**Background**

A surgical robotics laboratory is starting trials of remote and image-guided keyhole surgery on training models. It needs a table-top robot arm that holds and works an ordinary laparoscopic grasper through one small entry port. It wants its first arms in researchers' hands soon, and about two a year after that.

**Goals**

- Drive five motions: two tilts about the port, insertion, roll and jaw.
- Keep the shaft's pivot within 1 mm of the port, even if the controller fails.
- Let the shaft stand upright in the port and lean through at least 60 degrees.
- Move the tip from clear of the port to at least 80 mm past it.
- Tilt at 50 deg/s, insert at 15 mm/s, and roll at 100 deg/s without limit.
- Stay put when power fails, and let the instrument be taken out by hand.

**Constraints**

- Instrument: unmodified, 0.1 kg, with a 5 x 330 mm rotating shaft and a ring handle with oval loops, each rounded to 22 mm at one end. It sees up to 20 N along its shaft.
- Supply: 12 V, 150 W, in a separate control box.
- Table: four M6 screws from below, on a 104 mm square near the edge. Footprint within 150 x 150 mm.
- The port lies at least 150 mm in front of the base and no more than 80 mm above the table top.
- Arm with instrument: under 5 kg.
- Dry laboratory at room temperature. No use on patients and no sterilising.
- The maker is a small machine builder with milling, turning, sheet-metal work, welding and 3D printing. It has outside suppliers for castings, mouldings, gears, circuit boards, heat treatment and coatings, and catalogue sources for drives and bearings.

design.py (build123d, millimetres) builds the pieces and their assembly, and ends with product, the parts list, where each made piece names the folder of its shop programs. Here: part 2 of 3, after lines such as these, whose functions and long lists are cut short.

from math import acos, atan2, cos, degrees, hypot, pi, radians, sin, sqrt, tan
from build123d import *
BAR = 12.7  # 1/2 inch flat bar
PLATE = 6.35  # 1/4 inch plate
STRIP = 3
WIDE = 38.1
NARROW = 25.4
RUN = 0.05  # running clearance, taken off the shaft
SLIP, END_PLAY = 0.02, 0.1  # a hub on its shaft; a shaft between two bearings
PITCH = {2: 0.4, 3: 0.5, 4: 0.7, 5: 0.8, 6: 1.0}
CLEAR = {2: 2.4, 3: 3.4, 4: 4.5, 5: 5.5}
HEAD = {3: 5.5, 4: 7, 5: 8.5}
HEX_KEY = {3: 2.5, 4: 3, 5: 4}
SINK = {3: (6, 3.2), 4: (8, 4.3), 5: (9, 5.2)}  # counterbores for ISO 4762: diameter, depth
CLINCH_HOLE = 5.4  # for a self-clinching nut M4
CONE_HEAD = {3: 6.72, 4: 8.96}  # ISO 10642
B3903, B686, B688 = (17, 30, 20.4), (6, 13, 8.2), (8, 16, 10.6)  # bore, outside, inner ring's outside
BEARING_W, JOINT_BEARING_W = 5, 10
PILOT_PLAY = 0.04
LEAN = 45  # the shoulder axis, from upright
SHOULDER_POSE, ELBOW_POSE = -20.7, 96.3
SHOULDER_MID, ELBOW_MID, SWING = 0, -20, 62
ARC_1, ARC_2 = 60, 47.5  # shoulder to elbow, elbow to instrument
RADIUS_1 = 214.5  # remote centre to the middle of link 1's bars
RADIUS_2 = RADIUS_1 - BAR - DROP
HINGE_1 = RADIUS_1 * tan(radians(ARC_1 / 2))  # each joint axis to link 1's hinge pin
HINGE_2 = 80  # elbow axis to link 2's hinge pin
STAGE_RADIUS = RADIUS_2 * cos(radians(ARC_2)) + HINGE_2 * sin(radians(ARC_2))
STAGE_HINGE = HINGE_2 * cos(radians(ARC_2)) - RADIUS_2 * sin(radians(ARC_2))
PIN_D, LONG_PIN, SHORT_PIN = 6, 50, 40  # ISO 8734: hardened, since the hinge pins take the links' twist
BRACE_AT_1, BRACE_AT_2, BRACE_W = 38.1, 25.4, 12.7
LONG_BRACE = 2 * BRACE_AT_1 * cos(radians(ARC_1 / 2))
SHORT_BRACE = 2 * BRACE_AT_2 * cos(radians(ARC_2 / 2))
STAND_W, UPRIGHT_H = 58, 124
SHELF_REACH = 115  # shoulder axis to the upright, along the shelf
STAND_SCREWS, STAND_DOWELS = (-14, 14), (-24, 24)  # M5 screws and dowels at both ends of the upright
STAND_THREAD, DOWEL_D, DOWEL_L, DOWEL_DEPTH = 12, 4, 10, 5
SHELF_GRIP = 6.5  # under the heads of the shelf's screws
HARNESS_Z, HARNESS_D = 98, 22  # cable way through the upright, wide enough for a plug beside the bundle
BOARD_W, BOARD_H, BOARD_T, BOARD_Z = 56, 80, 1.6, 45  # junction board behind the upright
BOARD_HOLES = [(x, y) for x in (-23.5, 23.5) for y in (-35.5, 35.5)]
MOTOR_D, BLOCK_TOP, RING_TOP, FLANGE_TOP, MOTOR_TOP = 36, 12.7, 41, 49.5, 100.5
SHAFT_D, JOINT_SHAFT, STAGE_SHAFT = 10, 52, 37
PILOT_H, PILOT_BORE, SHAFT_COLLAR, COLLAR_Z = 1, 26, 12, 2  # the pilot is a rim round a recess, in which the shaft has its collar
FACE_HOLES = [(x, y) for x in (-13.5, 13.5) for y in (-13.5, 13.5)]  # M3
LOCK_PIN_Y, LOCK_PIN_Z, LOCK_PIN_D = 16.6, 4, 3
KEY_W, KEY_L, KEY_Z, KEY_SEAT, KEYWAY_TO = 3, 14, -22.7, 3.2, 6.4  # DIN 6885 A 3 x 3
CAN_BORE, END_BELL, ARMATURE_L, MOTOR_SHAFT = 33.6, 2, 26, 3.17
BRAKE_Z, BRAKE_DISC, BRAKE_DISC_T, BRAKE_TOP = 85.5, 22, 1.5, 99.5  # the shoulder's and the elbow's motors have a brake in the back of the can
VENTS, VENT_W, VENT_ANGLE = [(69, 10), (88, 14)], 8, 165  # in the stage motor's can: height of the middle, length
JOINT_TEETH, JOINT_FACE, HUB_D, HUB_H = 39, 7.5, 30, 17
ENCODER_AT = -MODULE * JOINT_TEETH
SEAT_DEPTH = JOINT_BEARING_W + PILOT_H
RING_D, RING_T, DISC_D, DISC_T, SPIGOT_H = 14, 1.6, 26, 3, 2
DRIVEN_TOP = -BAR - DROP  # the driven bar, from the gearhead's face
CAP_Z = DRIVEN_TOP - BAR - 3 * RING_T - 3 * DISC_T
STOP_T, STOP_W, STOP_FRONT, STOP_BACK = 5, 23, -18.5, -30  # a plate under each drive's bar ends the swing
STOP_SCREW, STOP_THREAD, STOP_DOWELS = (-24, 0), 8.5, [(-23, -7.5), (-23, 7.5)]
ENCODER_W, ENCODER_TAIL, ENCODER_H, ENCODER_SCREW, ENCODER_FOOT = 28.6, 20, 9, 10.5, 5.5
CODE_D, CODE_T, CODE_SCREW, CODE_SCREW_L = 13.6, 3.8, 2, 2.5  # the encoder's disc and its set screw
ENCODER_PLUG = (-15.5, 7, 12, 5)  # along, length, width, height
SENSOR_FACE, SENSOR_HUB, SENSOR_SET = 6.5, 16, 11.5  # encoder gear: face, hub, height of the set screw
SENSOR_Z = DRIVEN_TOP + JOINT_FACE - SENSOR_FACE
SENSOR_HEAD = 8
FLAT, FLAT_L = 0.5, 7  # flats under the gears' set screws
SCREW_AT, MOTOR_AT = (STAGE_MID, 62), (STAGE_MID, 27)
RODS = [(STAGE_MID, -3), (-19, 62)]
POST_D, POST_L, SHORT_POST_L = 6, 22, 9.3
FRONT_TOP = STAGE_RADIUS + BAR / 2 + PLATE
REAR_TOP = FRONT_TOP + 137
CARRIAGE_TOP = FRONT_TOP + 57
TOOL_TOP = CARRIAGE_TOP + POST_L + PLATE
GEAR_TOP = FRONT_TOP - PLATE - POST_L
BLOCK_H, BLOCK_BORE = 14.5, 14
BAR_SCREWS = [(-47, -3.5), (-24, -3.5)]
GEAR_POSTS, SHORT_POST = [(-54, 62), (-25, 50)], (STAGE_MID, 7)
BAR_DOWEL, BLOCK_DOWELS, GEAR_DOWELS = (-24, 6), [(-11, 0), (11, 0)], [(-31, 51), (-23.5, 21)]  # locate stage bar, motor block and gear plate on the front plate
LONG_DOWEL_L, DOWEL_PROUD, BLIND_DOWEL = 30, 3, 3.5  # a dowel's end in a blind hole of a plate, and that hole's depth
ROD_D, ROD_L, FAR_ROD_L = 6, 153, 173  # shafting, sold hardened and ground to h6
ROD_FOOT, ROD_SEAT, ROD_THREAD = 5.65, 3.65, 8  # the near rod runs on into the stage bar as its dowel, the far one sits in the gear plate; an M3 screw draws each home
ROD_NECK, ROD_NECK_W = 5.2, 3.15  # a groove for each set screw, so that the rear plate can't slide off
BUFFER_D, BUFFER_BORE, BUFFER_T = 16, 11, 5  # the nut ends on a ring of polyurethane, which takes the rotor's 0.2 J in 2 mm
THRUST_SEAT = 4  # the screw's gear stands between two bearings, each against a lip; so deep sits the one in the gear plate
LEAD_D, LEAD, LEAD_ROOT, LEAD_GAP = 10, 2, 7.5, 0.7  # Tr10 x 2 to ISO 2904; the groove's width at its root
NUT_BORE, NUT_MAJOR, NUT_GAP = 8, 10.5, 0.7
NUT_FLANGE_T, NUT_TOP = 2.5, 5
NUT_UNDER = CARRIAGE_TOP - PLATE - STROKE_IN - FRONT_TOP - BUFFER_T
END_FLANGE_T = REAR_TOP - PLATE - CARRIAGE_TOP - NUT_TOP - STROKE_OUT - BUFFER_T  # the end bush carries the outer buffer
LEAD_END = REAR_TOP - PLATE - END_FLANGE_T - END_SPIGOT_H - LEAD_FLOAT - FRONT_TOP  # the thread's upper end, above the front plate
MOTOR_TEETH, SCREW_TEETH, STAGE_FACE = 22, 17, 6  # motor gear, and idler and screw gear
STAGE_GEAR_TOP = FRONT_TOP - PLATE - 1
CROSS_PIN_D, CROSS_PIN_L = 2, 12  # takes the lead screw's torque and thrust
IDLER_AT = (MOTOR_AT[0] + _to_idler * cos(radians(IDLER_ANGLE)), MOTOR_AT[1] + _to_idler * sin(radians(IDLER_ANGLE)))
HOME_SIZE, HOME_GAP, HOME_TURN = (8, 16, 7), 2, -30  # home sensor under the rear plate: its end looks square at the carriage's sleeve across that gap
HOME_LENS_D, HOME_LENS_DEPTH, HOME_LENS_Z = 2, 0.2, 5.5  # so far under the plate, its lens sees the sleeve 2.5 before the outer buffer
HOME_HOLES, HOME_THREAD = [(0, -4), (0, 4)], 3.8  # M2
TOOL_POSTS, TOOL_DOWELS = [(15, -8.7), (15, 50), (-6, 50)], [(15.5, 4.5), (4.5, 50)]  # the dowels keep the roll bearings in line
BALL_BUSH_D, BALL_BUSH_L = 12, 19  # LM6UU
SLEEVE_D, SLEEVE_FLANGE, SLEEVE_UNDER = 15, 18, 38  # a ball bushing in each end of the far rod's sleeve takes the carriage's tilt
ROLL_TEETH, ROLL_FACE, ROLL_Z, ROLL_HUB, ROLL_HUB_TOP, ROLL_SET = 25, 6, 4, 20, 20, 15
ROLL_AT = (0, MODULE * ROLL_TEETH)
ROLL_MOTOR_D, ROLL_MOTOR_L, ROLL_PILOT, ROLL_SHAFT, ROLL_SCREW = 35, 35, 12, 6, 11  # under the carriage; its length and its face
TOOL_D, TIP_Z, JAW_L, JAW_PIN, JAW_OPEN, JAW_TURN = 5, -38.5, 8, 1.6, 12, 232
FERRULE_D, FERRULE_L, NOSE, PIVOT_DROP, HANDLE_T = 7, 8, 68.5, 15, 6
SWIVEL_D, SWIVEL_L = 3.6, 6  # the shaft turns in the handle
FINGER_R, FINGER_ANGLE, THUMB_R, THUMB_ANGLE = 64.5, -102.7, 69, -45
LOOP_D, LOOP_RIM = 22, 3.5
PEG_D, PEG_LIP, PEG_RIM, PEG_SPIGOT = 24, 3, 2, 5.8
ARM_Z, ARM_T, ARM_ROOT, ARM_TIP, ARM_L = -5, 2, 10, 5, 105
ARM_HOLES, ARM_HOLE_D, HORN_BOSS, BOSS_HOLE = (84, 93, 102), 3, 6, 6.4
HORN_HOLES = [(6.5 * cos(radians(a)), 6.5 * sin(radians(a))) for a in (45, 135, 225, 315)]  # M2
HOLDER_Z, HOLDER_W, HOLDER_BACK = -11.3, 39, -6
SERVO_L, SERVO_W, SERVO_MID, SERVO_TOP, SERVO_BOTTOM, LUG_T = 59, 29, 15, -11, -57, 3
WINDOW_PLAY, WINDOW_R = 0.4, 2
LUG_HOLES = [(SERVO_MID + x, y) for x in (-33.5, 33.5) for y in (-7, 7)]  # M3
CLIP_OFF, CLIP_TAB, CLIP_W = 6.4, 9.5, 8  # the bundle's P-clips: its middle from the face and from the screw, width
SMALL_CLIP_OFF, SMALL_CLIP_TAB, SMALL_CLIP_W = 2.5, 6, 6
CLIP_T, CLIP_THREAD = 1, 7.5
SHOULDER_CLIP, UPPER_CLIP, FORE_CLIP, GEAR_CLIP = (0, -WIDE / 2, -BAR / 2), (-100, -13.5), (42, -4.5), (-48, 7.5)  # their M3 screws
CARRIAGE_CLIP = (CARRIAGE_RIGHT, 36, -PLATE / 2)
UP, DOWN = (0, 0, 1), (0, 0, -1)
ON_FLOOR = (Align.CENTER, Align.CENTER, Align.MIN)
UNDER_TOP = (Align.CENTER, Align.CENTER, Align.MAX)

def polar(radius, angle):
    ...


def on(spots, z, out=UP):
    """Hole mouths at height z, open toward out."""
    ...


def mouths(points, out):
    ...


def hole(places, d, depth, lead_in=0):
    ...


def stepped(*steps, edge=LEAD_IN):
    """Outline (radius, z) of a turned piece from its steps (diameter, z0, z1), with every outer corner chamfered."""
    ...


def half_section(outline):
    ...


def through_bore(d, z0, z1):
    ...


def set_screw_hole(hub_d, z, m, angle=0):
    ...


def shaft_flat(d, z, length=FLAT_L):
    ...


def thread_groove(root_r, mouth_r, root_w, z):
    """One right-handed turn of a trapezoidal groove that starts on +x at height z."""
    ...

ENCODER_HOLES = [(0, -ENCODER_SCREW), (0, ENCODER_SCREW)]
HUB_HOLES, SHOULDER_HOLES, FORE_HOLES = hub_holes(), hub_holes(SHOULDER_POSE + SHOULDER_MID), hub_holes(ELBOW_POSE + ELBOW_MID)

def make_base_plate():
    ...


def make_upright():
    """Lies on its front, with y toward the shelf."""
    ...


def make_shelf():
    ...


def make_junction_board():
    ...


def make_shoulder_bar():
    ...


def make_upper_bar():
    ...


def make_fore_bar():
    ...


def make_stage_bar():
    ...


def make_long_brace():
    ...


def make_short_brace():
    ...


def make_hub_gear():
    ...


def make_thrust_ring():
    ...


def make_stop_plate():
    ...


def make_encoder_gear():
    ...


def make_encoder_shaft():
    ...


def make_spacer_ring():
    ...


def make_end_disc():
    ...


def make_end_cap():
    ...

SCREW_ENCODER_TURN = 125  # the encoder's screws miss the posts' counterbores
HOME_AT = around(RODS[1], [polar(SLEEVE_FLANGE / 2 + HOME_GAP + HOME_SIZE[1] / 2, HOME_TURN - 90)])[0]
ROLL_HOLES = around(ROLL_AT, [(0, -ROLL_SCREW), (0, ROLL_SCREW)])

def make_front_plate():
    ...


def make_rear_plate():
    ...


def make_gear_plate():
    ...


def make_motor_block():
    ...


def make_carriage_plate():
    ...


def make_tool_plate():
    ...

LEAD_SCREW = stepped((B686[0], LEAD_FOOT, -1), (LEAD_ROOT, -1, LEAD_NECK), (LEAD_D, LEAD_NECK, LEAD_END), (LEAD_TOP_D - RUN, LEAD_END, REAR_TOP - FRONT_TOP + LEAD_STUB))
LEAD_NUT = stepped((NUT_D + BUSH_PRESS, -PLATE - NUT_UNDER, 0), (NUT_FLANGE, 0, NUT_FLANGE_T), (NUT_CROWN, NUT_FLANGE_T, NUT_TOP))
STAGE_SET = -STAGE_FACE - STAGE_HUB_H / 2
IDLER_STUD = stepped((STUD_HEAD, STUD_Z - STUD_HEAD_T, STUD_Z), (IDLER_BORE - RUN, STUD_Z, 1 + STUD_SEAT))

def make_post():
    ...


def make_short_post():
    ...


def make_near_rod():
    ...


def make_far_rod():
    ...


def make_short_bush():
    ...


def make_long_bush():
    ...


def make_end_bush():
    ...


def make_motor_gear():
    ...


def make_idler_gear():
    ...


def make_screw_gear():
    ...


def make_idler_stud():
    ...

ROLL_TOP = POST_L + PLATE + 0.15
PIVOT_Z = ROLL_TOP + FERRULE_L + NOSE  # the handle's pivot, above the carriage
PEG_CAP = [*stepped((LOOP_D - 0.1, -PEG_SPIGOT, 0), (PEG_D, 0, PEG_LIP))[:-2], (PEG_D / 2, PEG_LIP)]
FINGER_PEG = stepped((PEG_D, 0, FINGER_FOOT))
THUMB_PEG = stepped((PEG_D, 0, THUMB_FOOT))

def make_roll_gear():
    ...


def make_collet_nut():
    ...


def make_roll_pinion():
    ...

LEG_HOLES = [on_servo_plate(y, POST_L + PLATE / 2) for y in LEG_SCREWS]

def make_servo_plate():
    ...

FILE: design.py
def tapered_slot(x0, r0, x1, r1):
    """Two circles on the x axis and their tangents."""
    angle = degrees(acos((r0 - r1) / (x1 - x0)))
    (ax, ay), (bx, by) = polar(r0, angle), polar(r1, angle)
    with BuildSketch() as sketch:
        with BuildLine():
            ThreePointArc((x0 + ax, ay), (x0 - r0, 0), (x0 + ax, -ay))
            Line((x0 + ax, -ay), (x1 + bx, -by))
            ThreePointArc((x1 + bx, -by), (x1 + r1, 0), (x1 + bx, by))
            Line((x1 + bx, by), (x0 + ax, ay))
        make_face()
    return sketch.sketch


def make_grip_arm():
    with BuildPart() as part:
        extrude(tapered_slot(0, ARM_ROOT, ARM_L, ARM_TIP), ARM_T, dir=DOWN)
        hole(on([(0, 0)], 0), BOSS_HOLE, ARM_T)
        hole(on(HORN_HOLES, 0), CLEAR[2], ARM_T)
        hole(on([(THUMB_R, 0)], 0), CLINCH_HOLE, ARM_T)
        hole(on([(x, 0) for x in ARM_HOLES], 0), ARM_HOLE_D, ARM_T)
    return part.part


def make_peg_cap():
    """With a stud locked into it, a thumb screw that holds a loop of the handle on its peg."""
    with BuildPart() as part:
        revolve(half_section(PEG_CAP), Axis.Z)
        fillet(part.edges().group_by(Axis.Z)[-1], PEG_RIM)
        hole(on([(0, 0)], PEG_LIP), 4, PEG_LIP + PEG_SPIGOT)
    return part.part


def peg(outline):
    with BuildPart() as part:
        revolve(half_section(outline), Axis.Z)
        hole(on([(0, 0)], outline[-1][1]), CLEAR[4], outline[-1][1])
    return part.part


def make_finger_peg():
    return peg(FINGER_PEG)


def make_thumb_peg():
    return peg(THUMB_PEG)


# ================================================================ bought units
RING_BORE, PLANET_D, PLANET_AT, SUN_D = 30, 10.4, 9.4, 7.6  # inside the gearhead
LOCK_PINS = [(0, side * LOCK_PIN_Y, LOCK_PIN_Z) for side in (-1, 1)]


def make_gearhead_block():
    with BuildPart() as part:
        Box(WIDE, WIDE, BLOCK_TOP, align=ON_FLOOR)
        Cylinder((B3903[1] - PILOT_PLAY) / 2, PILOT_H, align=UNDER_TOP)
        hole(on([(0, 0)], -PILOT_H, DOWN), PILOT_BORE, PILOT_H + COLLAR_Z + 0.5)
        hole(on([(0, 0)], BLOCK_TOP), SHAFT_COLLAR + 0.07, BLOCK_TOP)
        hole(on(FACE_HOLES, 0, DOWN), 3, 9)
        with Locations(*LOCK_PINS):
            Cylinder(LOCK_PIN_D / 2, WIDE, rotation=(0, 90, 0), mode=Mode.SUBTRACT)
    return part.part


def make_gearhead_pin():
    with BuildPart() as part:
        Cylinder(LOCK_PIN_D / 2, WIDE, rotation=(0, 90, 0))
    return part.part


def make_gearhead_ring():
    with BuildPart() as part:
        with BuildSketch(Plane.XY.offset(BLOCK_TOP)):
            Circle(MOTOR_D / 2)
            Circle(RING_BORE / 2, mode=Mode.SUBTRACT)
        extrude(amount=RING_TOP - BLOCK_TOP)
    return part.part


def make_gearhead_flange():
    with BuildPart() as part:
        with BuildSketch(Plane.XY.offset(RING_TOP)):
            Rectangle(WIDE, WIDE)
            Circle(6.5, mode=Mode.SUBTRACT)
        extrude(amount=FLANGE_TOP - RING_TOP)
    return part.part


def gearhead_output(length, stages):
    height = (RING_TOP - BLOCK_TOP - 0.3) / stages
    with BuildPart() as part:
        revolve(half_section(stepped((SHAFT_D, -length, COLLAR_Z), (SHAFT_COLLAR, COLLAR_Z, BLOCK_TOP + 1))), Axis.Z)
        for k in range(stages):
            with Locations((0, 0, BLOCK_TOP + 0.05 + k * height)):
                Cylinder(RING_BORE / 2 - 1.5, 2.5, align=ON_FLOOR)
                with PolarLocations(PLANET_AT, 3, start_angle=60 * k):
                    Cylinder(PLANET_D / 2, height - 0.5, align=ON_FLOOR)
                if k < stages - 1:
                    Cylinder(SUN_D / 2, height + 1, align=ON_FLOOR)
    return part.part


def make_joint_output():
    with BuildPart() as part:
        add(gearhead_output(JOINT_SHAFT, 4))
        with BuildSketch(Plane.YZ.offset(KEY_SEAT)):
            with Locations((0, KEY_Z)):
                SlotOverall(KEY_L, KEY_W, rotation=90)
        extrude(amount=KEY_W, mode=Mode.SUBTRACT)
        hole(on([(0, 0)], -JOINT_SHAFT, DOWN), 4, 13)
    return part.part


def make_stage_output():
    with BuildPart() as part:
        add(gearhead_output(STAGE_SHAFT, 2))
        shaft_flat(SHAFT_D, -STAGE_SHAFT, 28)
    return part.part


def motor_can(armature_z, rear_bell):
    with BuildPart() as part:
        revolve(half_section([(6.5, FLANGE_TOP - 4), (6.5, FLANGE_TOP), (MOTOR_D / 2, FLANGE_TOP), (MOTOR_D / 2, MOTOR_TOP)]), Axis.Z)
        with Locations((0, 0, FLANGE_TOP + END_BELL)):
            Cylinder(CAN_BORE / 2, rear_bell - FLANGE_TOP - END_BELL, align=ON_FLOOR, mode=Mode.SUBTRACT)
        with BuildSketch(Plane.XY.offset(armature_z)):
            Circle(MOTOR_D / 2 - 1)
            Circle(12, mode=Mode.SUBTRACT)
            Rectangle(MOTOR_D, 10, rotation=VENT_ANGLE, mode=Mode.SUBTRACT)
        extrude(amount=ARMATURE_L)
        hole(on([(0, 0)], FLANGE_TOP - 4, DOWN), MOTOR_SHAFT + RUN, MOTOR_TOP - FLANGE_TOP + 3)
    return part.part


def motor_rotor(armature_z, rear_bell):
    """Sun gear, shaft, armature and commutator."""
    top = armature_z + ARMATURE_L
    steps = [(SUN_D, RING_TOP - 4, RING_TOP + 3), (MOTOR_SHAFT, RING_TOP + 3, armature_z), (23, armature_z, top), (8, top, rear_bell - 0.1), (MOTOR_SHAFT, rear_bell - 0.1, MOTOR_TOP - 1.2)]
    with BuildPart() as part:
        revolve(half_section(stepped(*steps)), Axis.Z)
    return part.part


JOINT_WINDING, STAGE_WINDING = (FLANGE_TOP + 3, BRAKE_Z - END_BELL), (FLANGE_TOP + 7, MOTOR_TOP - 5)  # where the armature and the rear bell begin


def make_motor_can():
    with BuildPart() as part:
        add(motor_can(*JOINT_WINDING))
        with Locations((0, 0, BRAKE_Z)):
            Cylinder(CAN_BORE / 2, BRAKE_TOP - BRAKE_Z, align=ON_FLOOR, mode=Mode.SUBTRACT)
    return part.part


def make_stage_motor_can():
    with BuildPart() as part:
        add(motor_can(*STAGE_WINDING))
        with BuildSketch(Plane.YZ.rotated((0, 0, VENT_ANGLE))):
            for z, length in VENTS:
                with Locations((0, z)):
                    SlotOverall(length, VENT_W, rotation=90)
        extrude(amount=MOTOR_D, mode=Mode.SUBTRACT)
    return part.part


def make_motor_rotor():
    with BuildPart() as part:
        add(motor_rotor(*JOINT_WINDING))
        with Locations((0, 0, BRAKE_Z + END_PLAY)):
            Cylinder(BRAKE_DISC / 2, BRAKE_DISC_T, align=ON_FLOOR)
    return part.part


def make_stage_motor_rotor():
    return motor_rotor(*STAGE_WINDING)


def make_motor_brake():
    with BuildPart() as part:
        with BuildSketch(Plane.XY.offset(BRAKE_TOP)):
            Circle(CAN_BORE / 2)
            Circle(MOTOR_SHAFT, mode=Mode.SUBTRACT)
        extrude(amount=BRAKE_Z + BRAKE_DISC_T + 2 * END_PLAY - BRAKE_TOP)
    return part.part


def make_lead_screw():
    turn = thread_groove(LEAD_ROOT / 2 + 0.01, LEAD_D / 2 + 0.2, LEAD_GAP, 0)
    with BuildPart() as part:
        revolve(half_section(LEAD_SCREW), Axis.Z)
        with Locations(*[(0, 0, z) for z in range(LEAD, int(LEAD_END) + LEAD, LEAD)]):
            add(turn, mode=Mode.SUBTRACT)
        hole(mouths([(0, B686[0] / 2, STAGE_GEAR_TOP + STAGE_SET - FRONT_TOP)], (0, 1, 0)), CROSS_PIN_D, B686[0])
    return part.part


def make_lead_nut():
    turn = thread_groove(NUT_MAJOR / 2, NUT_BORE / 2 - 0.2, NUT_GAP, 0)
    with BuildPart() as part:
        revolve(half_section(LEAD_NUT), Axis.Z)
        through_bore(NUT_BORE, -PLATE - NUT_UNDER, NUT_TOP)
        with Locations(*[(0, 0, z) for z in range(-6 * LEAD, 4 * LEAD, LEAD)]):
            add(turn, mode=Mode.SUBTRACT)
    return part.part


def make_key():
    with BuildPart() as part:
        with BuildSketch(Plane.YZ):
            SlotOverall(KEY_L, KEY_W, rotation=90)
        extrude(amount=KEY_W)
    return part.part


def make_encoder():
    along, length, width, _ = ENCODER_PLUG
    with BuildPart() as part:
        with BuildSketch() as outline:
            with Locations((-ENCODER_TAIL / 2, 0)):
                Rectangle(ENCODER_TAIL, ENCODER_W)
            fillet(outline.vertices().group_by(Axis.X)[0], 8)
            Circle(ENCODER_W / 2)
        extrude(amount=ENCODER_H)
        chamfer(part.edges().group_by(Axis.Z)[-1], 0.8)
        Cylinder((B686[1] - PILOT_PLAY) / 2, PILOT_H, align=UNDER_TOP)
        hole(on([(0, 0)], ENCODER_H), 10.6, ENCODER_H + PILOT_H)
        with Locations((0, 0, ENCODER_H / 2)):
            Cylinder(CODE_D / 2 + 0.15, CODE_T + 0.2, mode=Mode.SUBTRACT)
        set_screw_hole(ENCODER_W, ENCODER_H / 2, CODE_SCREW + 1)
        hole(on(ENCODER_HOLES, ENCODER_H), CLEAR[3], ENCODER_H)
        hole(on(ENCODER_HOLES, ENCODER_H), SINK[3][0], ENCODER_H - ENCODER_FOOT)
        with Locations((along, 0, ENCODER_H)):
            Box(length, width, 3, align=UNDER_TOP, mode=Mode.SUBTRACT)
    return part.part


def encoder_rotor(bore):
    """The code disc on its hub, with a set screw that is reached through the cover."""
    with BuildPart() as part:
        low, high = (ENCODER_H - CODE_T) / 2, (ENCODER_H + CODE_T) / 2
        revolve(half_section([(5.25, -PILOT_H / 2), (5.25, low), (CODE_D / 2, low), (CODE_D / 2, high), (5.25, high), (5.25, ENCODER_H - 0.5)]), Axis.Z)
        hole(on([(0, 0)], ENCODER_H), bore + SLIP, ENCODER_H + PILOT_H)
        set_screw_hole(CODE_D, ENCODER_H / 2, CODE_SCREW)
    return part.part


def make_encoder_rotor():
    return encoder_rotor(SENSOR_HEAD)


def make_screw_encoder_rotor():
    return encoder_rotor(B686[0])


def make_encoder_plug():
    along, length, width, height = ENCODER_PLUG
    with BuildPart() as part:
        with Locations((along, 0, ENCODER_H - 3)):
            Box(length, width, height, align=ON_FLOOR)
    return part.part


def make_home_sensor():
    with BuildPart() as part:
        Box(*HOME_SIZE, align=ON_FLOOR)
        hole(on(HOME_HOLES, HOME_SIZE[2]), CLEAR[2], HOME_SIZE[2])
        hole(mouths([(0, -HOME_SIZE[1] / 2, HOME_LENS_Z)], (0, -1, 0)), HOME_LENS_D, HOME_LENS_DEPTH)
    return part.part


def make_ball_bushing():
    with BuildPart() as part:
        revolve(half_section(stepped((BALL_BUSH_D, 0, BALL_BUSH_L))), Axis.Z)
        through_bore(ROD_D + 0.03, 0, BALL_BUSH_L)
    return part.part


def make_buffer():
    with BuildPart() as part:
        Cylinder(BUFFER_D / 2, BUFFER_T, align=ON_FLOOR)
        Hole(BUFFER_BORE / 2)
    return part.part


def make_roll_motor():
    with BuildPart() as part:
        revolve(half_section(stepped((ROLL_MOTOR_D, -ROLL_MOTOR_L, 0), (ROLL_PILOT - RUN, 0, 3), edge=0.5)), Axis.Z)
        hole(on([(0, 0)], 3), ROLL_SHAFT + RUN, 13)
        hole(on([(0, -ROLL_SCREW), (0, ROLL_SCREW)], 0), 3, 6)
    return part.part


def make_roll_motor_shaft():
    with BuildPart() as part:
        revolve(half_section(stepped((ROLL_SHAFT, -9.9, PLATE + ROLL_HUB_TOP - 1))), Axis.Z)
        shaft_flat(ROLL_SHAFT, PLATE + ROLL_HUB_TOP, 20)
    return part.part


def make_servo():
    lug_top = HOLDER_Z - STRIP
    with BuildPart() as part:
        with Locations((SERVO_MID, 0, SERVO_TOP)):
            Box(SERVO_L, SERVO_W, SERVO_TOP - SERVO_BOTTOM, align=UNDER_TOP)
        fillet(part.edges().filter_by(Axis.Z), WINDOW_R)
        chamfer(part.edges().group_by(Axis.Z)[0] + part.edges().group_by(Axis.Z)[-1], 1)
        with BuildSketch(Plane.XY.offset(lug_top)):
            with Locations((SERVO_MID, 0)):
                RectangleRounded(SERVO_L + 16, SERVO_W - 4, 3)
        extrude(amount=-LUG_T)
        with BuildSketch(Plane.XY.offset(SERVO_TOP)):
            with Locations((12, 0)):
                SlotCenterToCenter(24, 24)
        extrude(amount=1.5)
        hole(on(LUG_HOLES, lug_top), CLEAR[3], LUG_T)
        hole(on([(0, 0)], SERVO_TOP + 1.5), 7.65, 10)
    return part.part


def make_servo_horn():
    top = ARM_Z - ARM_T
    with BuildPart() as part:
        revolve(half_section([(3.8, -19.4), (3.8, top - 2.3), (ARM_ROOT, top - 2.3), (ARM_ROOT, top), (HORN_BOSS / 2, top), (HORN_BOSS / 2, ARM_Z)]), Axis.Z)
        hole(on(HORN_HOLES, top), 2, 2.3)
    return part.part


LAP_EDGE = [(0, 24), (-10, 23), (-13.5, 18), (-15, 3), (-13, -10), (-4.5, -16)]  # where the handle is halved for the lever


def make_handle():
    finger = Vector(polar(FINGER_R, FINGER_ANGLE))
    across, outer, inner = Vector(polar(1, 5.7)), LOOP_D / 2 + LOOP_RIM, LOOP_D / 2
    down = Vector(across.Y, -across.X)
    with BuildPart() as part:
        with BuildSketch():
            with BuildLine():
                Polyline((-NOSE, 11), (-NOSE, 19), (-1, 29), *LAP_EDGE, finger + across * outer)
                ThreePointArc(finger + across * outer, finger + down * outer, finger - across * outer)
                Line(finger - across * outer, (-33, -23))
                Spline((-33, -23), (-26, -19), (-19.5, -15), (-17, -9.5), (-19.5, -3), (-26, 1), (-35, -0.7), (-43, 0.5), (-60, 8), (-NOSE, 11))
            make_face()
            with BuildLine():
                FilletPolyline(finger + across * inner, finger + across * inner - down * 45, finger - across * inner - down * 38, finger - across * inner, radius=5)
                ThreePointArc(finger - across * inner, finger + down * inner, finger + across * inner)
            make_face(mode=Mode.SUBTRACT)
        extrude(amount=HANDLE_T / 2, both=True)
        with BuildSketch(Plane.XY.offset(-HANDLE_T / 2)):
            with BuildLine():
                Polyline(*LAP_EDGE[:-1], (-7, -14.3), (0, 0), close=True)
            make_face()
            Circle(7)
        extrude(amount=HANDLE_T / 2 - 0.1)
        Cylinder(2.5, HANDLE_T + 0.2)
        with Locations((0, 0, HANDLE_T / 2 + 0.1)):
            Cylinder(5.5, 0.6, align=ON_FLOOR)
        with BuildSketch(Plane((-NOSE + 0.5, 19.5, 0), z_dir=(*polar(1, 8.5), 0))):
            Circle(3.7)
        extrude(amount=NOSE - 0.5)
        hole(mouths([(-NOSE, PIVOT_DROP, 0)], (-1, 0, 0)), 2.4, NOSE - 12)
        hole(mouths([(-NOSE, PIVOT_DROP, 0)], (-1, 0, 0)), SWIVEL_D + RUN, SWIVEL_L + END_PLAY)
    return part.part


def make_thumb_lever():
    turn = Rot(0, 0, THUMB_ANGLE)
    ring = turn * tapered_slot(THUMB_R, LOOP_D / 2 + LOOP_RIM, THUMB_R + 6.5, 17.5)
    eye = turn * tapered_slot(THUMB_R, LOOP_D / 2, THUMB_R + 6.5, 14.5)
    with BuildPart() as part:
        with BuildSketch():
            with BuildLine():
                Polyline((1, -15), (-6, -4), (-7, 7), (-9.5, 21))
                Spline((-9.5, 21), (0.5, 22), (9.5, 18))
                Polyline((9.5, 18), (38, -36), polar(THUMB_R, THUMB_ANGLE), (35, -52))
                Spline((35, -52), (29, -41), (24.5, -31), (18.5, -22), (12.5, -17), (1, -15))
            make_face()
            add(ring)
            add(eye, mode=Mode.SUBTRACT)
            Circle(2.5 + RUN / 2, mode=Mode.SUBTRACT)
        extrude(amount=HANDLE_T / 2, both=True)
        with BuildSketch(Plane.XY.offset(0.1)):
            with BuildLine():
                Polyline((0, 0), polar(30, 80), (-20, 30), (-20, -20), (0, -20), close=True)
            make_face()
            Circle(7.5)
        extrude(amount=-HANDLE_T, mode=Mode.SUBTRACT)
    return part.part


SHAFT_END = CARRIAGE_TOP + ROLL_TOP - TIP_Z  # tip to ferrule


def make_instrument_shaft():
    """The tube with its ferrule, its swivel, its fixed jaw and the pin of the moving jaw."""
    with BuildPart() as part:
        revolve(half_section([(0.3, -JAW_L), (1.3, 0), (1.7, 0), (TOOL_D / 2, 1), (TOOL_D / 2, SHAFT_END), (FERRULE_D / 2, SHAFT_END), (FERRULE_D / 2, SHAFT_END + FERRULE_L)]), Axis.Z)
        with Locations((0, 0, SHAFT_END + FERRULE_L)):
            Cylinder(SWIVEL_D / 2, SWIVEL_L, align=ON_FLOOR)
        Box(TOOL_D, TOOL_D, JAW_L, align=(Align.MIN, Align.CENTER, Align.MAX), mode=Mode.SUBTRACT)
        with Locations((-1.3, 0, 0)):
            Box(TOOL_D, 1.2, 4, align=(Align.MIN, Align.CENTER, Align.MIN), mode=Mode.SUBTRACT)
        hole(on([(0, 0)], SHAFT_END + FERRULE_L + SWIVEL_L), 2.4, SHAFT_END + FERRULE_L + SWIVEL_L - 3.5)
        with Locations((0, 0, JAW_PIN)):
            Cylinder(0.4, 2, rotation=(90, 0, 0))
    return part.part


def make_jaw():
    with BuildPart() as part:
        revolve(half_section([(0.3, -JAW_L - JAW_PIN), (1.25, -JAW_PIN - 0.3)]), Axis.Z)
        with Locations((0.03, 0, 0)):
            Box(TOOL_D, TOOL_D, 3 * JAW_L, align=(Align.MAX, Align.CENTER, Align.CENTER), mode=Mode.SUBTRACT)
        with BuildSketch(Plane.XZ):
            Circle(1.1)
            with Locations((0.55, -1.2)):
                Rectangle(0.9, 2.4)
            Circle(0.43, mode=Mode.SUBTRACT)
        extrude(amount=0.55, both=True)
    return part.part


def make_harness_bush():
    """Grips the bundle, so that the moving loop pulls at no plug; slit, so that it comes off the cables."""
    r, far = (HARNESS_D - 0.1) / 2, -BAR - 0.2
    with BuildPart() as part:
        revolve(half_section([(r - 0.4, far - 2), (r + 0.5, far), (r, far), (r, 0), (r + 1.5, 0), (r + 1.5, 1.5)]), Axis.Z)
        through_bore(2 * (CLIP_OFF - CLIP_T), far - 2, 1.5)
        Box(HARNESS_D, 1, 3 * BAR, align=(Align.MIN, Align.CENTER, Align.CENTER), mode=Mode.SUBTRACT)
    return part.part


def make_p_clip(off, tab, width):
    with BuildPart() as part:
        with BuildSketch():
            Circle(off)
            with Locations((0, -off)):
                Rectangle(tab + 3.5, 2 * CLIP_T, align=(Align.MIN, Align.MIN))
            Circle(off - CLIP_T, mode=Mode.SUBTRACT)
        extrude(amount=width / 2, both=True)
        hole(mouths([(tab, 2 * CLIP_T - off, 0)], (0, 1, 0)), CLEAR[3], 2 * CLIP_T)
    return part.part


# ================================================================ standard parts
def hex_socket(z, across, depth):
    with BuildSketch(Plane.XY.offset(z)) as sketch:
        RegularPolygon(across / 2, 6, major_radius=False)
    extrude(sketch.sketch, depth, dir=DOWN, mode=Mode.SUBTRACT)


def tip(m, length):
    return [(0.38 * m, -length), (m / 2, 0.12 * m - length)]


def make_cap_screw(m, length):
    with BuildPart() as part:
        revolve(half_section([*tip(m, length), (m / 2, 0), (HEAD[m] / 2, 0), (HEAD[m] / 2, 0.9 * m), (HEAD[m] / 2 - 0.1 * m, m)]), Axis.Z)
        hex_socket(m, HEX_KEY[m], 0.55 * m)
    return part.part


def make_countersunk_screw(m, length):
    with BuildPart() as part:
        revolve(half_section([*tip(m, length), (m / 2, (m - CONE_HEAD[m]) / 2), (CONE_HEAD[m] / 2, 0)]), Axis.Z)
        hex_socket(0, HEX_KEY[m] - 0.5, 0.44 * m)
    return part.part


def make_pan_screw(m, length):
    with BuildPart() as part:
        revolve(half_section([*tip(m, length), (m / 2, 0), (m, 0), (m, 0.45 * m), (0.6 * m, 0.8 * m)]), Axis.Z)
        with BuildSketch(Plane.XY.offset(0.8 * m)):
            Rectangle(m, 0.2 * m)
            Rectangle(0.2 * m, m)
        extrude(amount=-0.5 * m, mode=Mode.SUBTRACT)
    return part.part


def make_set_screw(m, length):
    with BuildPart() as part:
        revolve(half_section([*tip(m, length), (m / 2, 0)]), Axis.Z)
        hex_socket(0, m / 2, 0.5 * m)
    return part.part


def make_clinch_nut():
    with BuildPart() as part:
        revolve(half_section(stepped((CLINCH_HOLE, -0.9, 0), (7.9, 0, 2), edge=0.1)), Axis.Z)
        Hole(2)
    return part.part


def make_dowel(d, length):
    with BuildPart() as part:
        revolve(half_section(stepped((d, 0, length), edge=d / 10)), Axis.Z)
    return part.part


def make_inner_ring(bearing, width):
    with BuildPart() as part:
        Cylinder(bearing[2] / 2, width, align=ON_FLOOR)
        Hole(bearing[0] / 2)
    return part.part


def make_outer_ring(bearing, width):
    with BuildPart() as part:
        Cylinder(bearing[1] / 2, width, align=ON_FLOOR)
        Hole(bearing[2] / 2 + 0.2)
    return part.part


# ================================================================ frames
def meshing(turn, teeth, toward, mate_teeth, near=0):
    """The turn, close to near, at which a gear that lies in the direction toward meshes with one that stands at turn."""
    first = toward + 180 - (180 - (toward - turn) * teeth) / mate_teeth
    step = 360 / mate_teeth
    return first + step * round((near - first) / step)


def bearing_to(a, b):
    return degrees(atan2(b[1] - a[1], b[0] - a[0]))


def at(frame, x=0, y=0, z=0):
    return list((frame * Pos(x, y, z)).position)


def way(frame, x=0, y=0, z=1):
    return list(((frame * Pos(x, y, z)).position - frame.position).normalized())


def lift(z, spot=(0, 0)):
    return Pos(*spot, z)


def spin(angle):
    return Rot(0, 0, angle)


FLIP, RADIAL = Rot(180, 0, 0), Rot(0, 90, 0)
UPRIGHT = Plane((0, BAR / 2, BAR), x_dir=(-1, 0, 0), z_dir=(0, 1, 0)).location
SHELF = Pos(0, -BAR / 2, BAR + UPRIGHT_H) * Rot(-LEAN, 0, 0) * spin(-90) * Pos(SHELF_REACH, 0, BAR)
CENTRE = SHELF * lift(DRIVEN_TOP - BAR / 2 - RADIUS_1)
SHOULDER = CENTRE * spin(SHOULDER_POSE)
UPPER = SHOULDER * Rot(0, ARC_1, 0)
FORE = UPPER * spin(ELBOW_POSE)
STAGE = FORE * Rot(0, ARC_2, 0)
BOARD = UPRIGHT * Pos(0, BOARD_Z, SHORT_POST_L)
DRIVES = [SHELF, UPPER * lift(RADIUS_1 + BAR / 2)]  # the faces of the shoulder's and the elbow's gearheads
HUBS = [drive * spin(pose) for drive, pose in zip(DRIVES, (SHOULDER_POSE, ELBOW_POSE))]
MIDS = (SHOULDER_MID, ELBOW_MID)
GEARS = [drive * spin(-mid) for drive, mid in zip(DRIVES, MIDS)]  # in the middle of its range a hub has the stop's finger in the middle of its recess
ENCODERS = [drive * Pos(ENCODER_AT, 0, 0) for drive in DRIVES]
SENSORS = [place * spin(meshing(-mid, JOINT_TEETH, 180, JOINT_TEETH, 90)) for place, mid in zip(ENCODERS, MIDS)]
STAGE_MOTOR = STAGE * lift(FRONT_TOP + BLOCK_H, MOTOR_AT)
IDLER_TURN = meshing(0, SCREW_TEETH, bearing_to(SCREW_AT, IDLER_AT), SCREW_TEETH)
MOTOR_TURN = meshing(IDLER_TURN, SCREW_TEETH, bearing_to(IDLER_AT, MOTOR_AT), MOTOR_TEETH)
MOTOR_GEAR_AT = STAGE * lift(STAGE_GEAR_TOP, MOTOR_AT) * spin(MOTOR_TURN)
IDLER = STAGE * lift(STAGE_GEAR_TOP, IDLER_AT)
SCREW_GEAR_AT = STAGE * lift(STAGE_GEAR_TOP, SCREW_AT)
SCREW_ENCODER = STAGE * lift(GEAR_TOP - PLATE, SCREW_AT) * spin(SCREW_ENCODER_TURN) * FLIP
HOME = STAGE * lift(REAR_TOP - PLATE, HOME_AT) * spin(HOME_TURN) * FLIP
CARRIAGE = STAGE * lift(CARRIAGE_TOP)
PINION = CARRIAGE * lift(0, ROLL_AT) * spin(meshing(0, ROLL_TEETH, 90, ROLL_TEETH))
TIP = STAGE * lift(TIP_Z) * spin(JAW_TURN)
JAW = TIP * lift(JAW_PIN) * Rot(0, -JAW_OPEN, 0)
GRIP = CARRIAGE * Plane((0, -PIVOT_DROP, PIVOT_Z), x_dir=(0, 0, 1), z_dir=(-1, 0, 0)).location
FINGER, THUMB = GRIP * spin(FINGER_ANGLE), GRIP * spin(THUMB_ANGLE)
PEGS = [FINGER * Pos(FINGER_R, 0, 0), THUMB * Pos(THUMB_R, 0, 0)]
PEG_BACKS = [PEGS[0] * lift(HOLDER_Z - STRIP) * FLIP, PEGS[1] * lift(ARM_Z - ARM_T) * FLIP]
LINK_1_PINS = [SHOULDER * Pos(HINGE_1, 0, RADIUS_1), SHOULDER * Pos(HINGE_1 - BRACE_AT_1, 0, RADIUS_1), UPPER * Pos(BRACE_AT_1 - HINGE_1, 0, RADIUS_1)]
LINK_2_PINS = [FORE * Pos(HINGE_2, 0, RADIUS_2), FORE * Pos(HINGE_2 - BRACE_AT_2, 0, RADIUS_2), STAGE * Pos(STAGE_HINGE + BRACE_AT_2, 0, STAGE_RADIUS)]
ACROSS = Rot(-90, 0, 0)


def station(frame, point, heading, away=None):
    """A place on the harness: z along the cables, y away from the face that they follow."""
    along = Vector(heading).normalized()
    return frame * Plane(point, x_dir=Vector(away or (0, 0, -1)).cross(along), z_dir=along).location


UNDER_1, UNDER_2 = RADIUS_1 - BAR / 2 - CLIP_OFF, RADIUS_2 - BAR / 2 - CLIP_OFF
CLIP_SEATS = [
    station(HUBS[0] * lift(DRIVEN_TOP), SHOULDER_CLIP, (1, 0, 0), (0, -1, 0)),
    station(DRIVES[1], (*UPPER_CLIP, -BAR), (1, 0, 0)),
    station(HUBS[1] * lift(DRIVEN_TOP), (*FORE_CLIP, -BAR), (1, 0, 0)),
    station(STAGE, (*GEAR_CLIP, GEAR_TOP - PLATE), (1, 0, 0)),
    station(CARRIAGE, CARRIAGE_CLIP, UP, (1, 0, 0)),
]
CLIPS = [seat * Pos(-CLIP_TAB, CLIP_OFF, 0) for seat in CLIP_SEATS[:4]]
SMALL_CLIP = CLIP_SEATS[4] * Pos(-SMALL_CLIP_TAB, SMALL_CLIP_OFF, 0)


def set_screw_at(frame, seat, z, length):
    """A set screw along the frame's x, with its tip seat from the axis."""
    return frame * Pos(seat + length, 0, z) * RADIAL


def braces(pin, arc, span, width):
    return [pin * Rot(0, arc / 2, 0) * Pos(span / 2, side * (width + STRIP) / 2, 0) * Rot(90 * side, 0, 0) for side in (-1, 1)]


if __name__ == "__main__":
    dowel, long_pin, short_pin = make_dowel(DOWEL_D, DOWEL_L), make_dowel(PIN_D, LONG_PIN), make_dowel(PIN_D, SHORT_PIN)
    m3x8, m3x10, m3x16, m3x20, m3x25, m3x30 = (make_cap_screw(3, length) for length in (8, 10, 16, 20, 25, 30))
    m4x12, m4x16, m5x16, set_m3x4 = make_cap_screw(4, 12), make_cap_screw(4, 16), make_cap_screw(5, 16), make_set_screw(3, 4)
    inner, outer = ({size: make(size, width) for size, width in ((B3903, JOINT_BEARING_W), (B686, BEARING_W), (B688, BEARING_W))} for make in (make_inner_ring, make_outer_ring))

    block, lock_pin, ring, flange, can, rotor = make_gearhead_block(), make_gearhead_pin(), make_gearhead_ring(), make_gearhead_flange(), make_motor_can(), make_motor_rotor()
    output, key, hub_gear, spacer, disc, cap = make_joint_output(), make_key(), make_hub_gear(), make_spacer_ring(), make_end_disc(), make_end_cap()
    encoder, encoder_rotor_8, plug, encoder_gear, encoder_shaft = make_encoder(), make_encoder_rotor(), make_encoder_plug(), make_encoder_gear(), make_encoder_shaft()
    long_brace, short_brace, tall_post, short_post, peg_cap = make_long_brace(), make_short_brace(), make_post(), make_short_post(), make_peg_cap()
    cap_screw, horn_screw, sensor_screw, clinch_nut, lug_screw = make_countersunk_screw(4, 16), make_pan_screw(2, 4), make_pan_screw(2, 10), make_clinch_nut(), make_cap_screw(3, 6)
    brake, thrust_ring, stop_plate, long_dowel, ball_bushing, buffer = make_motor_brake(), make_thrust_ring(), make_stop_plate(), make_dowel(DOWEL_D, LONG_DOWEL_L), make_ball_bushing(), make_buffer()
    clip, code_screw = make_p_clip(CLIP_OFF, CLIP_TAB, CLIP_W), make_set_screw(CODE_SCREW, CODE_SCREW_L)
    seats = (-SEAT_DEPTH, BEARING_W - SEAT_DEPTH)
    ring_heights = [DRIVEN_TOP - BAR - k * RING_T for k in (1, 2, 3)]
    screw_bearings = [STAGE * lift(z, SCREW_AT) for z in (FRONT_TOP - PLATE, GEAR_TOP - THRUST_SEAT)]
    roll_bearings = [CARRIAGE * lift(z) for z in (-BEARING_W, POST_L)]
    sunk = SINK[3][1]

    assembly = Compound(children=[
        Location() * make_base_plate(),  # Base plate-1
        UPRIGHT * make_upright(),  # Upright-1
        SHELF * make_shelf(),  # Shelf-1
        *[Pos(x, 0, z - DOWEL_DEPTH) * dowel for z in (BAR, BAR + UPRIGHT_H) for x in STAND_DOWELS],  # Stand dowel
        *[Pos(x, 0, SINK[5][1]) * FLIP * m5x16 for x in STAND_SCREWS],  # Stand screw
        *[Pos(x, 0, BAR + UPRIGHT_H + SHELF_GRIP) * m5x16 for x in STAND_SCREWS],  # Stand screw
        UPRIGHT * Pos(0, HARNESS_Z, 0) * make_harness_bush(),  # Harness bush-1
        BOARD * make_junction_board(),  # Junction board-1
        *[BOARD * lift(-SHORT_POST_L, spot) * short_post for spot in BOARD_HOLES],  # Short post
        *[BOARD * lift(BOARD_T, spot) * m3x16 for spot in BOARD_HOLES],  # Board screw
        *[drive * block for drive in DRIVES],  # Gearhead block
        *[drive * Pos(pin) * lock_pin for drive in DRIVES for pin in LOCK_PINS],  # Gearhead pin
        *[drive * ring for drive in DRIVES],  # Gearhead ring
        *[drive * flange for drive in DRIVES],  # Gearhead flange
        *[drive * can for drive in DRIVES],  # Motor can
        *[drive * rotor for drive in DRIVES],  # Motor rotor
        *[drive * brake for drive in DRIVES],  # Motor brake
        *[gear * output for gear in GEARS],  # Gearhead output
        *[drive * lift(sunk - BAR, spot) * FLIP * m3x16 for drive in DRIVES for spot in FACE_HOLES],  # Gearhead screw
        *[drive * lift(-SEAT_DEPTH) * outer[B3903] for drive in DRIVES],  # Joint bearing outer
        *[drive * lift(-SEAT_DEPTH) * inner[B3903] for drive in DRIVES],  # Joint bearing inner
        *[drive * thrust_ring for drive in DRIVES],  # Thrust ring
        *[drive * lift(-BAR) * stop_plate for drive in DRIVES],  # Stop plate
        *[drive * lift(-BAR - DOWEL_DEPTH, spot) * dowel for drive in DRIVES for spot in STOP_DOWELS],  # Stop dowel
        *[drive * lift(-BAR - STOP_T, STOP_SCREW) * FLIP * m4x12 for drive in DRIVES],  # Stop screw
        *[gear * Pos(KEY_SEAT, 0, KEY_Z) * key for gear in GEARS],  # Key
        *[gear * lift(DRIVEN_TOP) * hub_gear for gear in GEARS],  # Hub gear
        *[gear * lift(DRIVEN_TOP - BAR + SINK[4][1], spot) * FLIP * m4x16 for gear in GEARS for spot in HUB_HOLES],  # Hub screw
        *[hub * lift(z) * spacer for hub in HUBS for z in ring_heights],  # Spacer ring
        *[hub * lift(CAP_Z + k * DISC_T) * disc for hub in HUBS for k in (2, 1)],  # End disc
        *[hub * lift(CAP_Z) * cap for hub in HUBS],  # End cap
        *[hub * lift(CAP_Z) * FLIP * cap_screw for hub in HUBS],  # Cap screw
        *[place * lift(z) * outer[B686] for place in ENCODERS for z in seats],  # Small bearing outer
        *[place * lift(z) * inner[B686] for place in ENCODERS for z in seats],  # Small bearing inner
        *[place * encoder_shaft for place in SENSORS],  # Encoder shaft
        *[place * lift(SENSOR_Z) * encoder_gear for place in SENSORS],  # Encoder gear
        *[set_screw_at(place, B686[0] / 2 - FLAT, SENSOR_Z + SENSOR_SET, 4) * set_m3x4 for place in SENSORS],  # Set screw
        *[place * encoder for place in ENCODERS],  # Encoder
        *[place * encoder_rotor_8 for place in ENCODERS],  # Encoder rotor
        *[place * plug for place in ENCODERS],  # Encoder plug
        *[set_screw_at(place, d / 2, ENCODER_H / 2, CODE_SCREW_L) * code_screw for place, d in zip([*ENCODERS, SCREW_ENCODER], (SENSOR_HEAD, SENSOR_HEAD, B686[0]))],  # Code disc screw
        *[place * lift(ENCODER_FOOT, spot) * m3x10 for place in [*ENCODERS, SCREW_ENCODER] for spot in ENCODER_HOLES],  # Encoder screw
        HUBS[0] * lift(DRIVEN_TOP) * make_shoulder_bar(),  # Shoulder bar-1
        DRIVES[1] * make_upper_bar(),  # Upper bar-1
        *[pin * ACROSS * lift(-LONG_PIN / 2) * long_pin for pin in LINK_1_PINS],  # Long pin
        *[place * long_brace for place in braces(LINK_1_PINS[1], ARC_1, LONG_BRACE, WIDE)],  # Long brace
        HUBS[1] * lift(DRIVEN_TOP) * make_fore_bar(),  # Fore bar-1
        STAGE * lift(FRONT_TOP - PLATE) * make_stage_bar(),  # Stage bar-1
        *[pin * ACROSS * lift(-SHORT_PIN / 2) * short_pin for pin in LINK_2_PINS],  # Short pin
        *[place * short_brace for place in braces(LINK_2_PINS[1], ARC_2, SHORT_BRACE, NARROW)],  # Short brace
        STAGE * lift(FRONT_TOP) * make_front_plate(),  # Front plate-1
        *[STAGE * lift(FRONT_TOP - PLATE - BAR, spot) * FLIP * make_cap_screw(4, 18) for spot in BAR_SCREWS],  # Stage screw
        STAGE * lift(FRONT_TOP - PLATE + DOWEL_PROUD - DOWEL_L, BAR_DOWEL) * dowel,  # Stage dowel-1
        STAGE_MOTOR * make_motor_block(),  # Motor block-1
        *[STAGE_MOTOR * lift(-BLOCK_H - DOWEL_DEPTH, spot) * dowel for spot in BLOCK_DOWELS],  # Block dowel
        STAGE_MOTOR * block,  # Stage gearhead block-1
        *[STAGE_MOTOR * Pos(pin) * lock_pin for pin in LOCK_PINS],  # Stage gearhead pin
        STAGE_MOTOR * ring,  # Stage gearhead ring-1
        STAGE_MOTOR * flange,  # Stage gearhead flange-1
        STAGE_MOTOR * make_stage_motor_can(),  # Stage motor can-1
        STAGE_MOTOR * make_stage_motor_rotor(),  # Stage motor rotor-1
        STAGE_MOTOR * spin(MOTOR_TURN) * make_stage_output(),  # Stage gearhead output-1
        *[STAGE_MOTOR * lift(sunk - BLOCK_H - PLATE, spot) * FLIP * m3x25 for spot in FACE_HOLES],  # Block screw
        MOTOR_GEAR_AT * make_motor_gear(),  # Motor gear-1
        set_screw_at(MOTOR_GEAR_AT, SHAFT_D / 2 - FLAT, STAGE_SET, 5) * make_set_screw(4, 5),  # Motor gear screw-1
        IDLER * spin(IDLER_TURN) * make_idler_gear(),  # Idler gear-1
        IDLER * make_idler_stud(),  # Idler stud-1
        IDLER * lift(IDLER_STUD[0][1]) * FLIP * make_cap_screw(3, 14),  # Idler screw-1
        SCREW_GEAR_AT * make_screw_gear(),  # Screw gear-1
        SCREW_GEAR_AT * lift(STAGE_SET) * ACROSS * lift(-CROSS_PIN_L / 2) * make_dowel(CROSS_PIN_D, CROSS_PIN_L),  # Cross pin-1
        STAGE * lift(FRONT_TOP, SCREW_AT) * make_lead_screw(),  # Lead screw-1
        *[place * outer[B686] for place in screw_bearings],  # Small bearing outer
        *[place * inner[B686] for place in screw_bearings],  # Small bearing inner
        *[STAGE * lift(z, SCREW_AT) * buffer for z in (FRONT_TOP, REAR_TOP - PLATE - END_FLANGE_T - BUFFER_T)],  # Buffer
        STAGE * lift(GEAR_TOP) * make_gear_plate(),  # Gear plate-1
        *[STAGE * lift(FRONT_TOP - PLATE + DOWEL_PROUD - LONG_DOWEL_L, spot) * long_dowel for spot in GEAR_DOWELS],  # Gear plate dowel
        *[STAGE * lift(GEAR_TOP, spot) * tall_post for spot in GEAR_POSTS],  # Post
        STAGE * lift(GEAR_TOP, SHORT_POST) * short_post,  # Short post-5
        *[STAGE * lift(GEAR_TOP - PLATE + sunk, spot) * FLIP * m3x30 for spot in GEAR_POSTS],  # Post screw
        STAGE * lift(GEAR_TOP - PLATE + sunk, SHORT_POST) * FLIP * m3x20,  # Short post screw-1
        SCREW_ENCODER * encoder,  # Screw encoder-1
        SCREW_ENCODER * make_screw_encoder_rotor(),  # Screw encoder rotor-1
        SCREW_ENCODER * plug,  # Screw encoder plug-1
        HOME * make_home_sensor(),  # Home sensor-1
        *[HOME * lift(HOME_SIZE[2], spot) * sensor_screw for spot in HOME_HOLES],  # Sensor screw
        STAGE * lift(FRONT_TOP - PLATE - ROD_FOOT, RODS[0]) * make_near_rod(),  # Near rod-1
        STAGE * lift(GEAR_TOP - ROD_SEAT, RODS[1]) * make_far_rod(),  # Far rod-1
        STAGE * lift(FRONT_TOP - PLATE - BAR + sunk, RODS[0]) * FLIP * m3x8,  # Rod foot screw-1
        STAGE * lift(GEAR_TOP - PLATE, RODS[1]) * FLIP * make_countersunk_screw(3, 8),  # Far rod screw-1
        STAGE * lift(REAR_TOP) * make_rear_plate(),  # Rear plate-1
        STAGE * lift(REAR_TOP - PLATE, SCREW_AT) * make_end_bush(),  # End bush-1
        *[set_screw_at(STAGE * lift(REAR_TOP, spot), ROD_NECK / 2, -PLATE / 2, 4) * set_m3x4 for spot in RODS],  # Rod screw
        CARRIAGE * make_carriage_plate(),  # Carriage plate-1
        CARRIAGE * lift(0, RODS[0]) * make_short_bush(),  # Short bush-1
        CARRIAGE * lift(0, RODS[1]) * make_long_bush(),  # Long bush-1
        *[CARRIAGE * lift(z, RODS[1]) * ball_bushing for z in (-SLEEVE_UNDER, 0)],  # Ball bushing
        CARRIAGE * lift(0, SCREW_AT) * make_lead_nut(),  # Lead nut-1
        STAGE * lift(TOOL_TOP) * make_tool_plate(),  # Tool plate-1
        *[CARRIAGE * lift(POST_L + DOWEL_PROUD - LONG_DOWEL_L, spot) * long_dowel for spot in TOOL_DOWELS],  # Tool plate dowel
        *[CARRIAGE * lift(0, spot) * tall_post for spot in TOOL_POSTS],  # Post
        *[CARRIAGE * lift(sunk - PLATE, spot) * FLIP * m3x30 for spot in TOOL_POSTS],  # Post screw
        *[place * outer[B688] for place in roll_bearings],  # Roll bearing outer
        *[place * inner[B688] for place in roll_bearings],  # Roll bearing inner
        CARRIAGE * make_roll_gear(),  # Roll gear-1
        PINION * make_roll_pinion(),  # Roll pinion-1
        CARRIAGE * make_collet_nut(),  # Collet nut-1
        set_screw_at(PINION, ROLL_SHAFT / 2 - FLAT, ROLL_SET, 6) * make_set_screw(3, 6),  # Roll set screw-1
        CARRIAGE * lift(-PLATE, ROLL_AT) * make_roll_motor(),  # Roll motor-1
        PINION * lift(-PLATE) * make_roll_motor_shaft(),  # Roll motor shaft-1
        *[CARRIAGE * lift(-sunk, spot) * m3x8 for spot in ROLL_HOLES],  # Roll motor screw
        TIP * make_instrument_shaft(),  # Instrument shaft-1
        JAW * make_jaw(),  # Instrument jaw-1
        GRIP * make_handle(),  # Instrument handle-1
        GRIP * make_thumb_lever(),  # Instrument lever-1
        FINGER * lift(HOLDER_Z) * make_servo_plate(),  # Servo plate-1
        *[FINGER * lift(HOLDER_Z - STRIP, spot) * FLIP * m3x8 for spot in LEG_HOLES],  # Leg screw
        FINGER * make_servo(),  # Servo-1
        THUMB * make_servo_horn(),  # Servo horn-1
        *[FINGER * lift(HOLDER_Z - STRIP - LUG_T, spot) * FLIP * lug_screw for spot in LUG_HOLES],  # Servo screw
        THUMB * lift(ARM_Z) * make_grip_arm(),  # Grip arm-1
        *[THUMB * lift(ARM_Z, spot) * horn_screw for spot in HORN_HOLES],  # Horn screw
        PEGS[0] * lift(HOLDER_Z) * make_finger_peg(),  # Finger peg-1
        PEGS[1] * lift(ARM_Z) * make_thumb_peg(),  # Thumb peg-1
        *[place * lift(HANDLE_T / 2) * peg_cap for place in PEGS],  # Peg cap
        *[place * clinch_nut for place in PEG_BACKS],  # Peg nut
        PEGS[0] * lift(HANDLE_T / 2 + PEG_LIP) * make_set_screw(4, 25),  # Finger peg screw-1
        PEGS[1] * lift(HANDLE_T / 2 + PEG_LIP) * make_set_screw(4, 16),  # Thumb peg screw-1
        *[place * clip for place in CLIPS],  # Cable clip
        SMALL_CLIP * make_p_clip(SMALL_CLIP_OFF, SMALL_CLIP_TAB, SMALL_CLIP_W),  # Small clip-1
        *[seat * ACROSS * lift(2 * CLIP_T) * m3x8 for seat in CLIP_SEATS],  # Clip screw
    ])

    ALUMINIUM, STEEL, STAINLESS, BRONZE, ACETAL = "aluminium 6061-T6", "steel C45", "stainless steel 303", "phosphor bronze", "acetal (POM)"
    ANODISED, GREY = "#c3c6e0 anodised aluminium", "#8c8a8c steel"
    JOINT_MOTOR = "12 V 20 W DC motor with 12 V 3 W power-off brake 0.06 N m and 36 mm planetary gearbox 256:1"
    JOINT_BEARING = "double-row angular contact ball bearing 3903-2RS, 17 x 30 x 10"
    STAGE_DRIVE = "12 V 20 W DC motor with 36 mm planetary gearbox 16:1"
    LEAD_SET = "rolled lead screw Tr10x2 with machined ends and flanged bronze nut"
    JOINT_ENCODER, LEAD_ENCODER = "modular absolute encoder 12 bit 5 V, 8 mm bore", "modular incremental encoder 512 lines 5 V, 6 mm bore"
    ROLL_DRIVE = "12 V 3 W DC servo motor 35 mm, geared 200:1, with a 12 bit absolute encoder on its output"
    SERVO, INSTRUMENT = "quarter-scale hobby servo 5 V 1.1 N m with round horn", "laparoscopic grasper 5 x 330 mm with ring handle and rotating shaft"

    def made(material, finish, *names):
        return {name: {"folder": name.lower().replace(" ", "_"), "material": material, "finish": finish} for name in names}

    def standard(kind, *names):
        return {name: {"bought": kind} for name in names}

    def unit(kind, material, finish, grams, **more):
        return {"bought": kind, "material": material, "finish": finish, "grams": grams, **more}

    def tapped(m, spots, z0, z1):
        return [{"male": False, "d": m, "pitch": PITCH[m], "from": [x, y, z0], "to": [x, y, z1]} for x, y in spots]

    def code_thread(bore):
        return [{"male": False, "d": CODE_SCREW, "pitch": PITCH[CODE_SCREW], "from": [CODE_D / 2, 0, ENCODER_H / 2], "to": [bore / 2, 0, ENCODER_H / 2]}]

    def gearmotor(kind, names, **output):
        parts = [
            unit(kind, "aluminium", "black paint", 44, threads=tapped(3, FACE_HOLES, 0, 9)), unit(kind, "steel", "chrome", 2), unit(kind, "steel", GREY, 60),
            unit(kind, "aluminium", "black paint", 28), unit(kind, "steel", GREY, 100), unit(kind, "steel", "copper", 56), unit(kind, "steel", "steel", 90, **output),
        ]
        return dict(zip(names, parts))

    MOTOR_PARTS = ["Gearhead block", "Gearhead pin", "Gearhead ring", "Gearhead flange", "Motor can", "Motor rotor", "Gearhead output"]
    STAGE_PARTS = ["Stage " + name.lower() for name in MOTOR_PARTS]
    pieces = {
        **made(ALUMINIUM, ANODISED, "Base plate", "Upright", "Shelf", "Shoulder bar", "Upper bar", "Fore bar", "Stage bar", "Long brace", "Short brace"),
        **made(ALUMINIUM, ANODISED, "Front plate", "Rear plate", "Gear plate", "Carriage plate", "Tool plate", "Servo plate", "End disc", "End cap", "Long bush"),
        **made(ALUMINIUM, "#f0f0f0 anodised aluminium", "Grip arm"),
        **made(ALUMINIUM, "#383a38 anodised aluminium", "Motor block", "Peg cap", "Finger peg", "Thumb peg"),
        **made(STEEL, "nickel", "Hub gear", "Motor gear", "Screw gear", "Roll gear", "Stop plate"),
        **made("aluminium 7075-T6", "#c8c8c8 anodised aluminium", "Encoder gear", "Roll pinion"),
        **made(STAINLESS, "stainless steel", "Encoder shaft", "Spacer ring", "Thrust ring", "Idler stud"),
        **made(STAINLESS, GREY, "Post", "Short post"),
        **made("hardened shaft steel", "chrome", "Near rod", "Far rod"),
        **made(BRONZE, "nickel", "Short bush"),
        **made(BRONZE, "bronze", "Idler gear", "Collet nut"),
        **made(ACETAL, "#2c2c2a plastic", "End bush"),
        **made("FR4", "green", "Junction board"),
        **gearmotor(JOINT_MOTOR, MOTOR_PARTS, threads=tapped(4, [(0, 0)], -JOINT_SHAFT, 13 - JOINT_SHAFT)),
        "Motor brake": unit(JOINT_MOTOR, "steel", "steel", 30),
        **gearmotor(STAGE_DRIVE, STAGE_PARTS),
        "Encoder": unit(JOINT_ENCODER, "PC", "#6a6a6a plastic", 12),
        "Encoder rotor": unit(JOINT_ENCODER, "aluminium", "black paint", 2, threads=code_thread(SENSOR_HEAD)),
        "Encoder plug": unit(JOINT_ENCODER, "PA6", "black plastic", 1),
        "Screw encoder": unit(LEAD_ENCODER, "PC", "#6a6a6a plastic", 12),
        "Screw encoder rotor": unit(LEAD_ENCODER, "aluminium", "black paint", 2, threads=code_thread(B686[0])),
        "Screw encoder plug": unit(LEAD_ENCODER, "PA6", "black plastic", 1),
        "Lead screw": unit(LEAD_SET, "steel", "blackened steel", 75),
        "Lead nut": unit(LEAD_SET, "bronze", "nickel", 11),
        "Home sensor": unit("reflective optical sensor 5 V, range 1 to 4 mm, open collector", "PBT", "black plastic", 3),
        "Roll motor": unit(ROLL_DRIVE, "steel", ANODISED, 95, threads=tapped(3, [(0, -ROLL_SCREW), (0, ROLL_SCREW)], 0, -6)),
        "Roll motor shaft": unit(ROLL_DRIVE, "steel", "steel", 8),
        "Servo": unit(SERVO, "PA6", "#565456 plastic", 104),
        "Servo horn": unit(SERVO, "aluminium", "aluminium", 6, threads=tapped(2, HORN_HOLES, ARM_Z - ARM_T, ARM_Z - ARM_T - 2.3)),
        "Instrument shaft": unit(INSTRUMENT, "stainless steel", "#5e5e5e steel", 40),
        "Instrument jaw": unit(INSTRUMENT, "stainless steel", "#5e5e5e steel", 0.1),
        "Instrument handle": unit(INSTRUMENT, "aluminium", ANODISED, 36),
        "Instrument lever": unit(INSTRUMENT, "aluminium", ANODISED, 24),
        "Harness bush": unit("split rubber grommet for a 22 mm hole and an 11 mm bundle", "EPDM rubber", "black rubber", 5),
        "Cable clip": unit("nylon P-clip for an 11 mm bundle", "PA6", "black plastic", 0.6),
        "Small clip": unit("nylon P-clip for a 3 mm cable", "PA6", "black plastic", 0.2),
        "Long pin": unit("hardened dowel pin ISO 8734 6 m6 x 50", "hardened steel", "steel", 11),
        "Short pin": unit("hardened dowel pin ISO 8734 6 m6 x 40", "hardened steel", "steel", 9),
        "Key": unit("parallel key DIN 6885 A 3x3x14", "steel", "steel", 1),
        "Ball bushing": unit("linear ball bearing LM6UU, 6 x 12 x 19", "hardened steel", "steel", 8),
        "Buffer": unit("polyurethane buffer ring 16 x 11 x 5, 80 Shore A", "polyurethane rubber", "black rubber", 0.6),
        "Joint bearing outer": unit(JOINT_BEARING, "bearing steel", "steel", 18),
        "Joint bearing inner": unit(JOINT_BEARING, "bearing steel", "steel", 7),
        **standard("BEARING 686", "Small bearing outer", "Small bearing inner"),
        **standard("BEARING 688", "Roll bearing outer", "Roll bearing inner"),
        **standard("ISO2338 2x12", "Cross pin"),
        **standard("ISO2338 4x10", "Stand dowel", "Stop dowel", "Stage dowel", "Block dowel"),
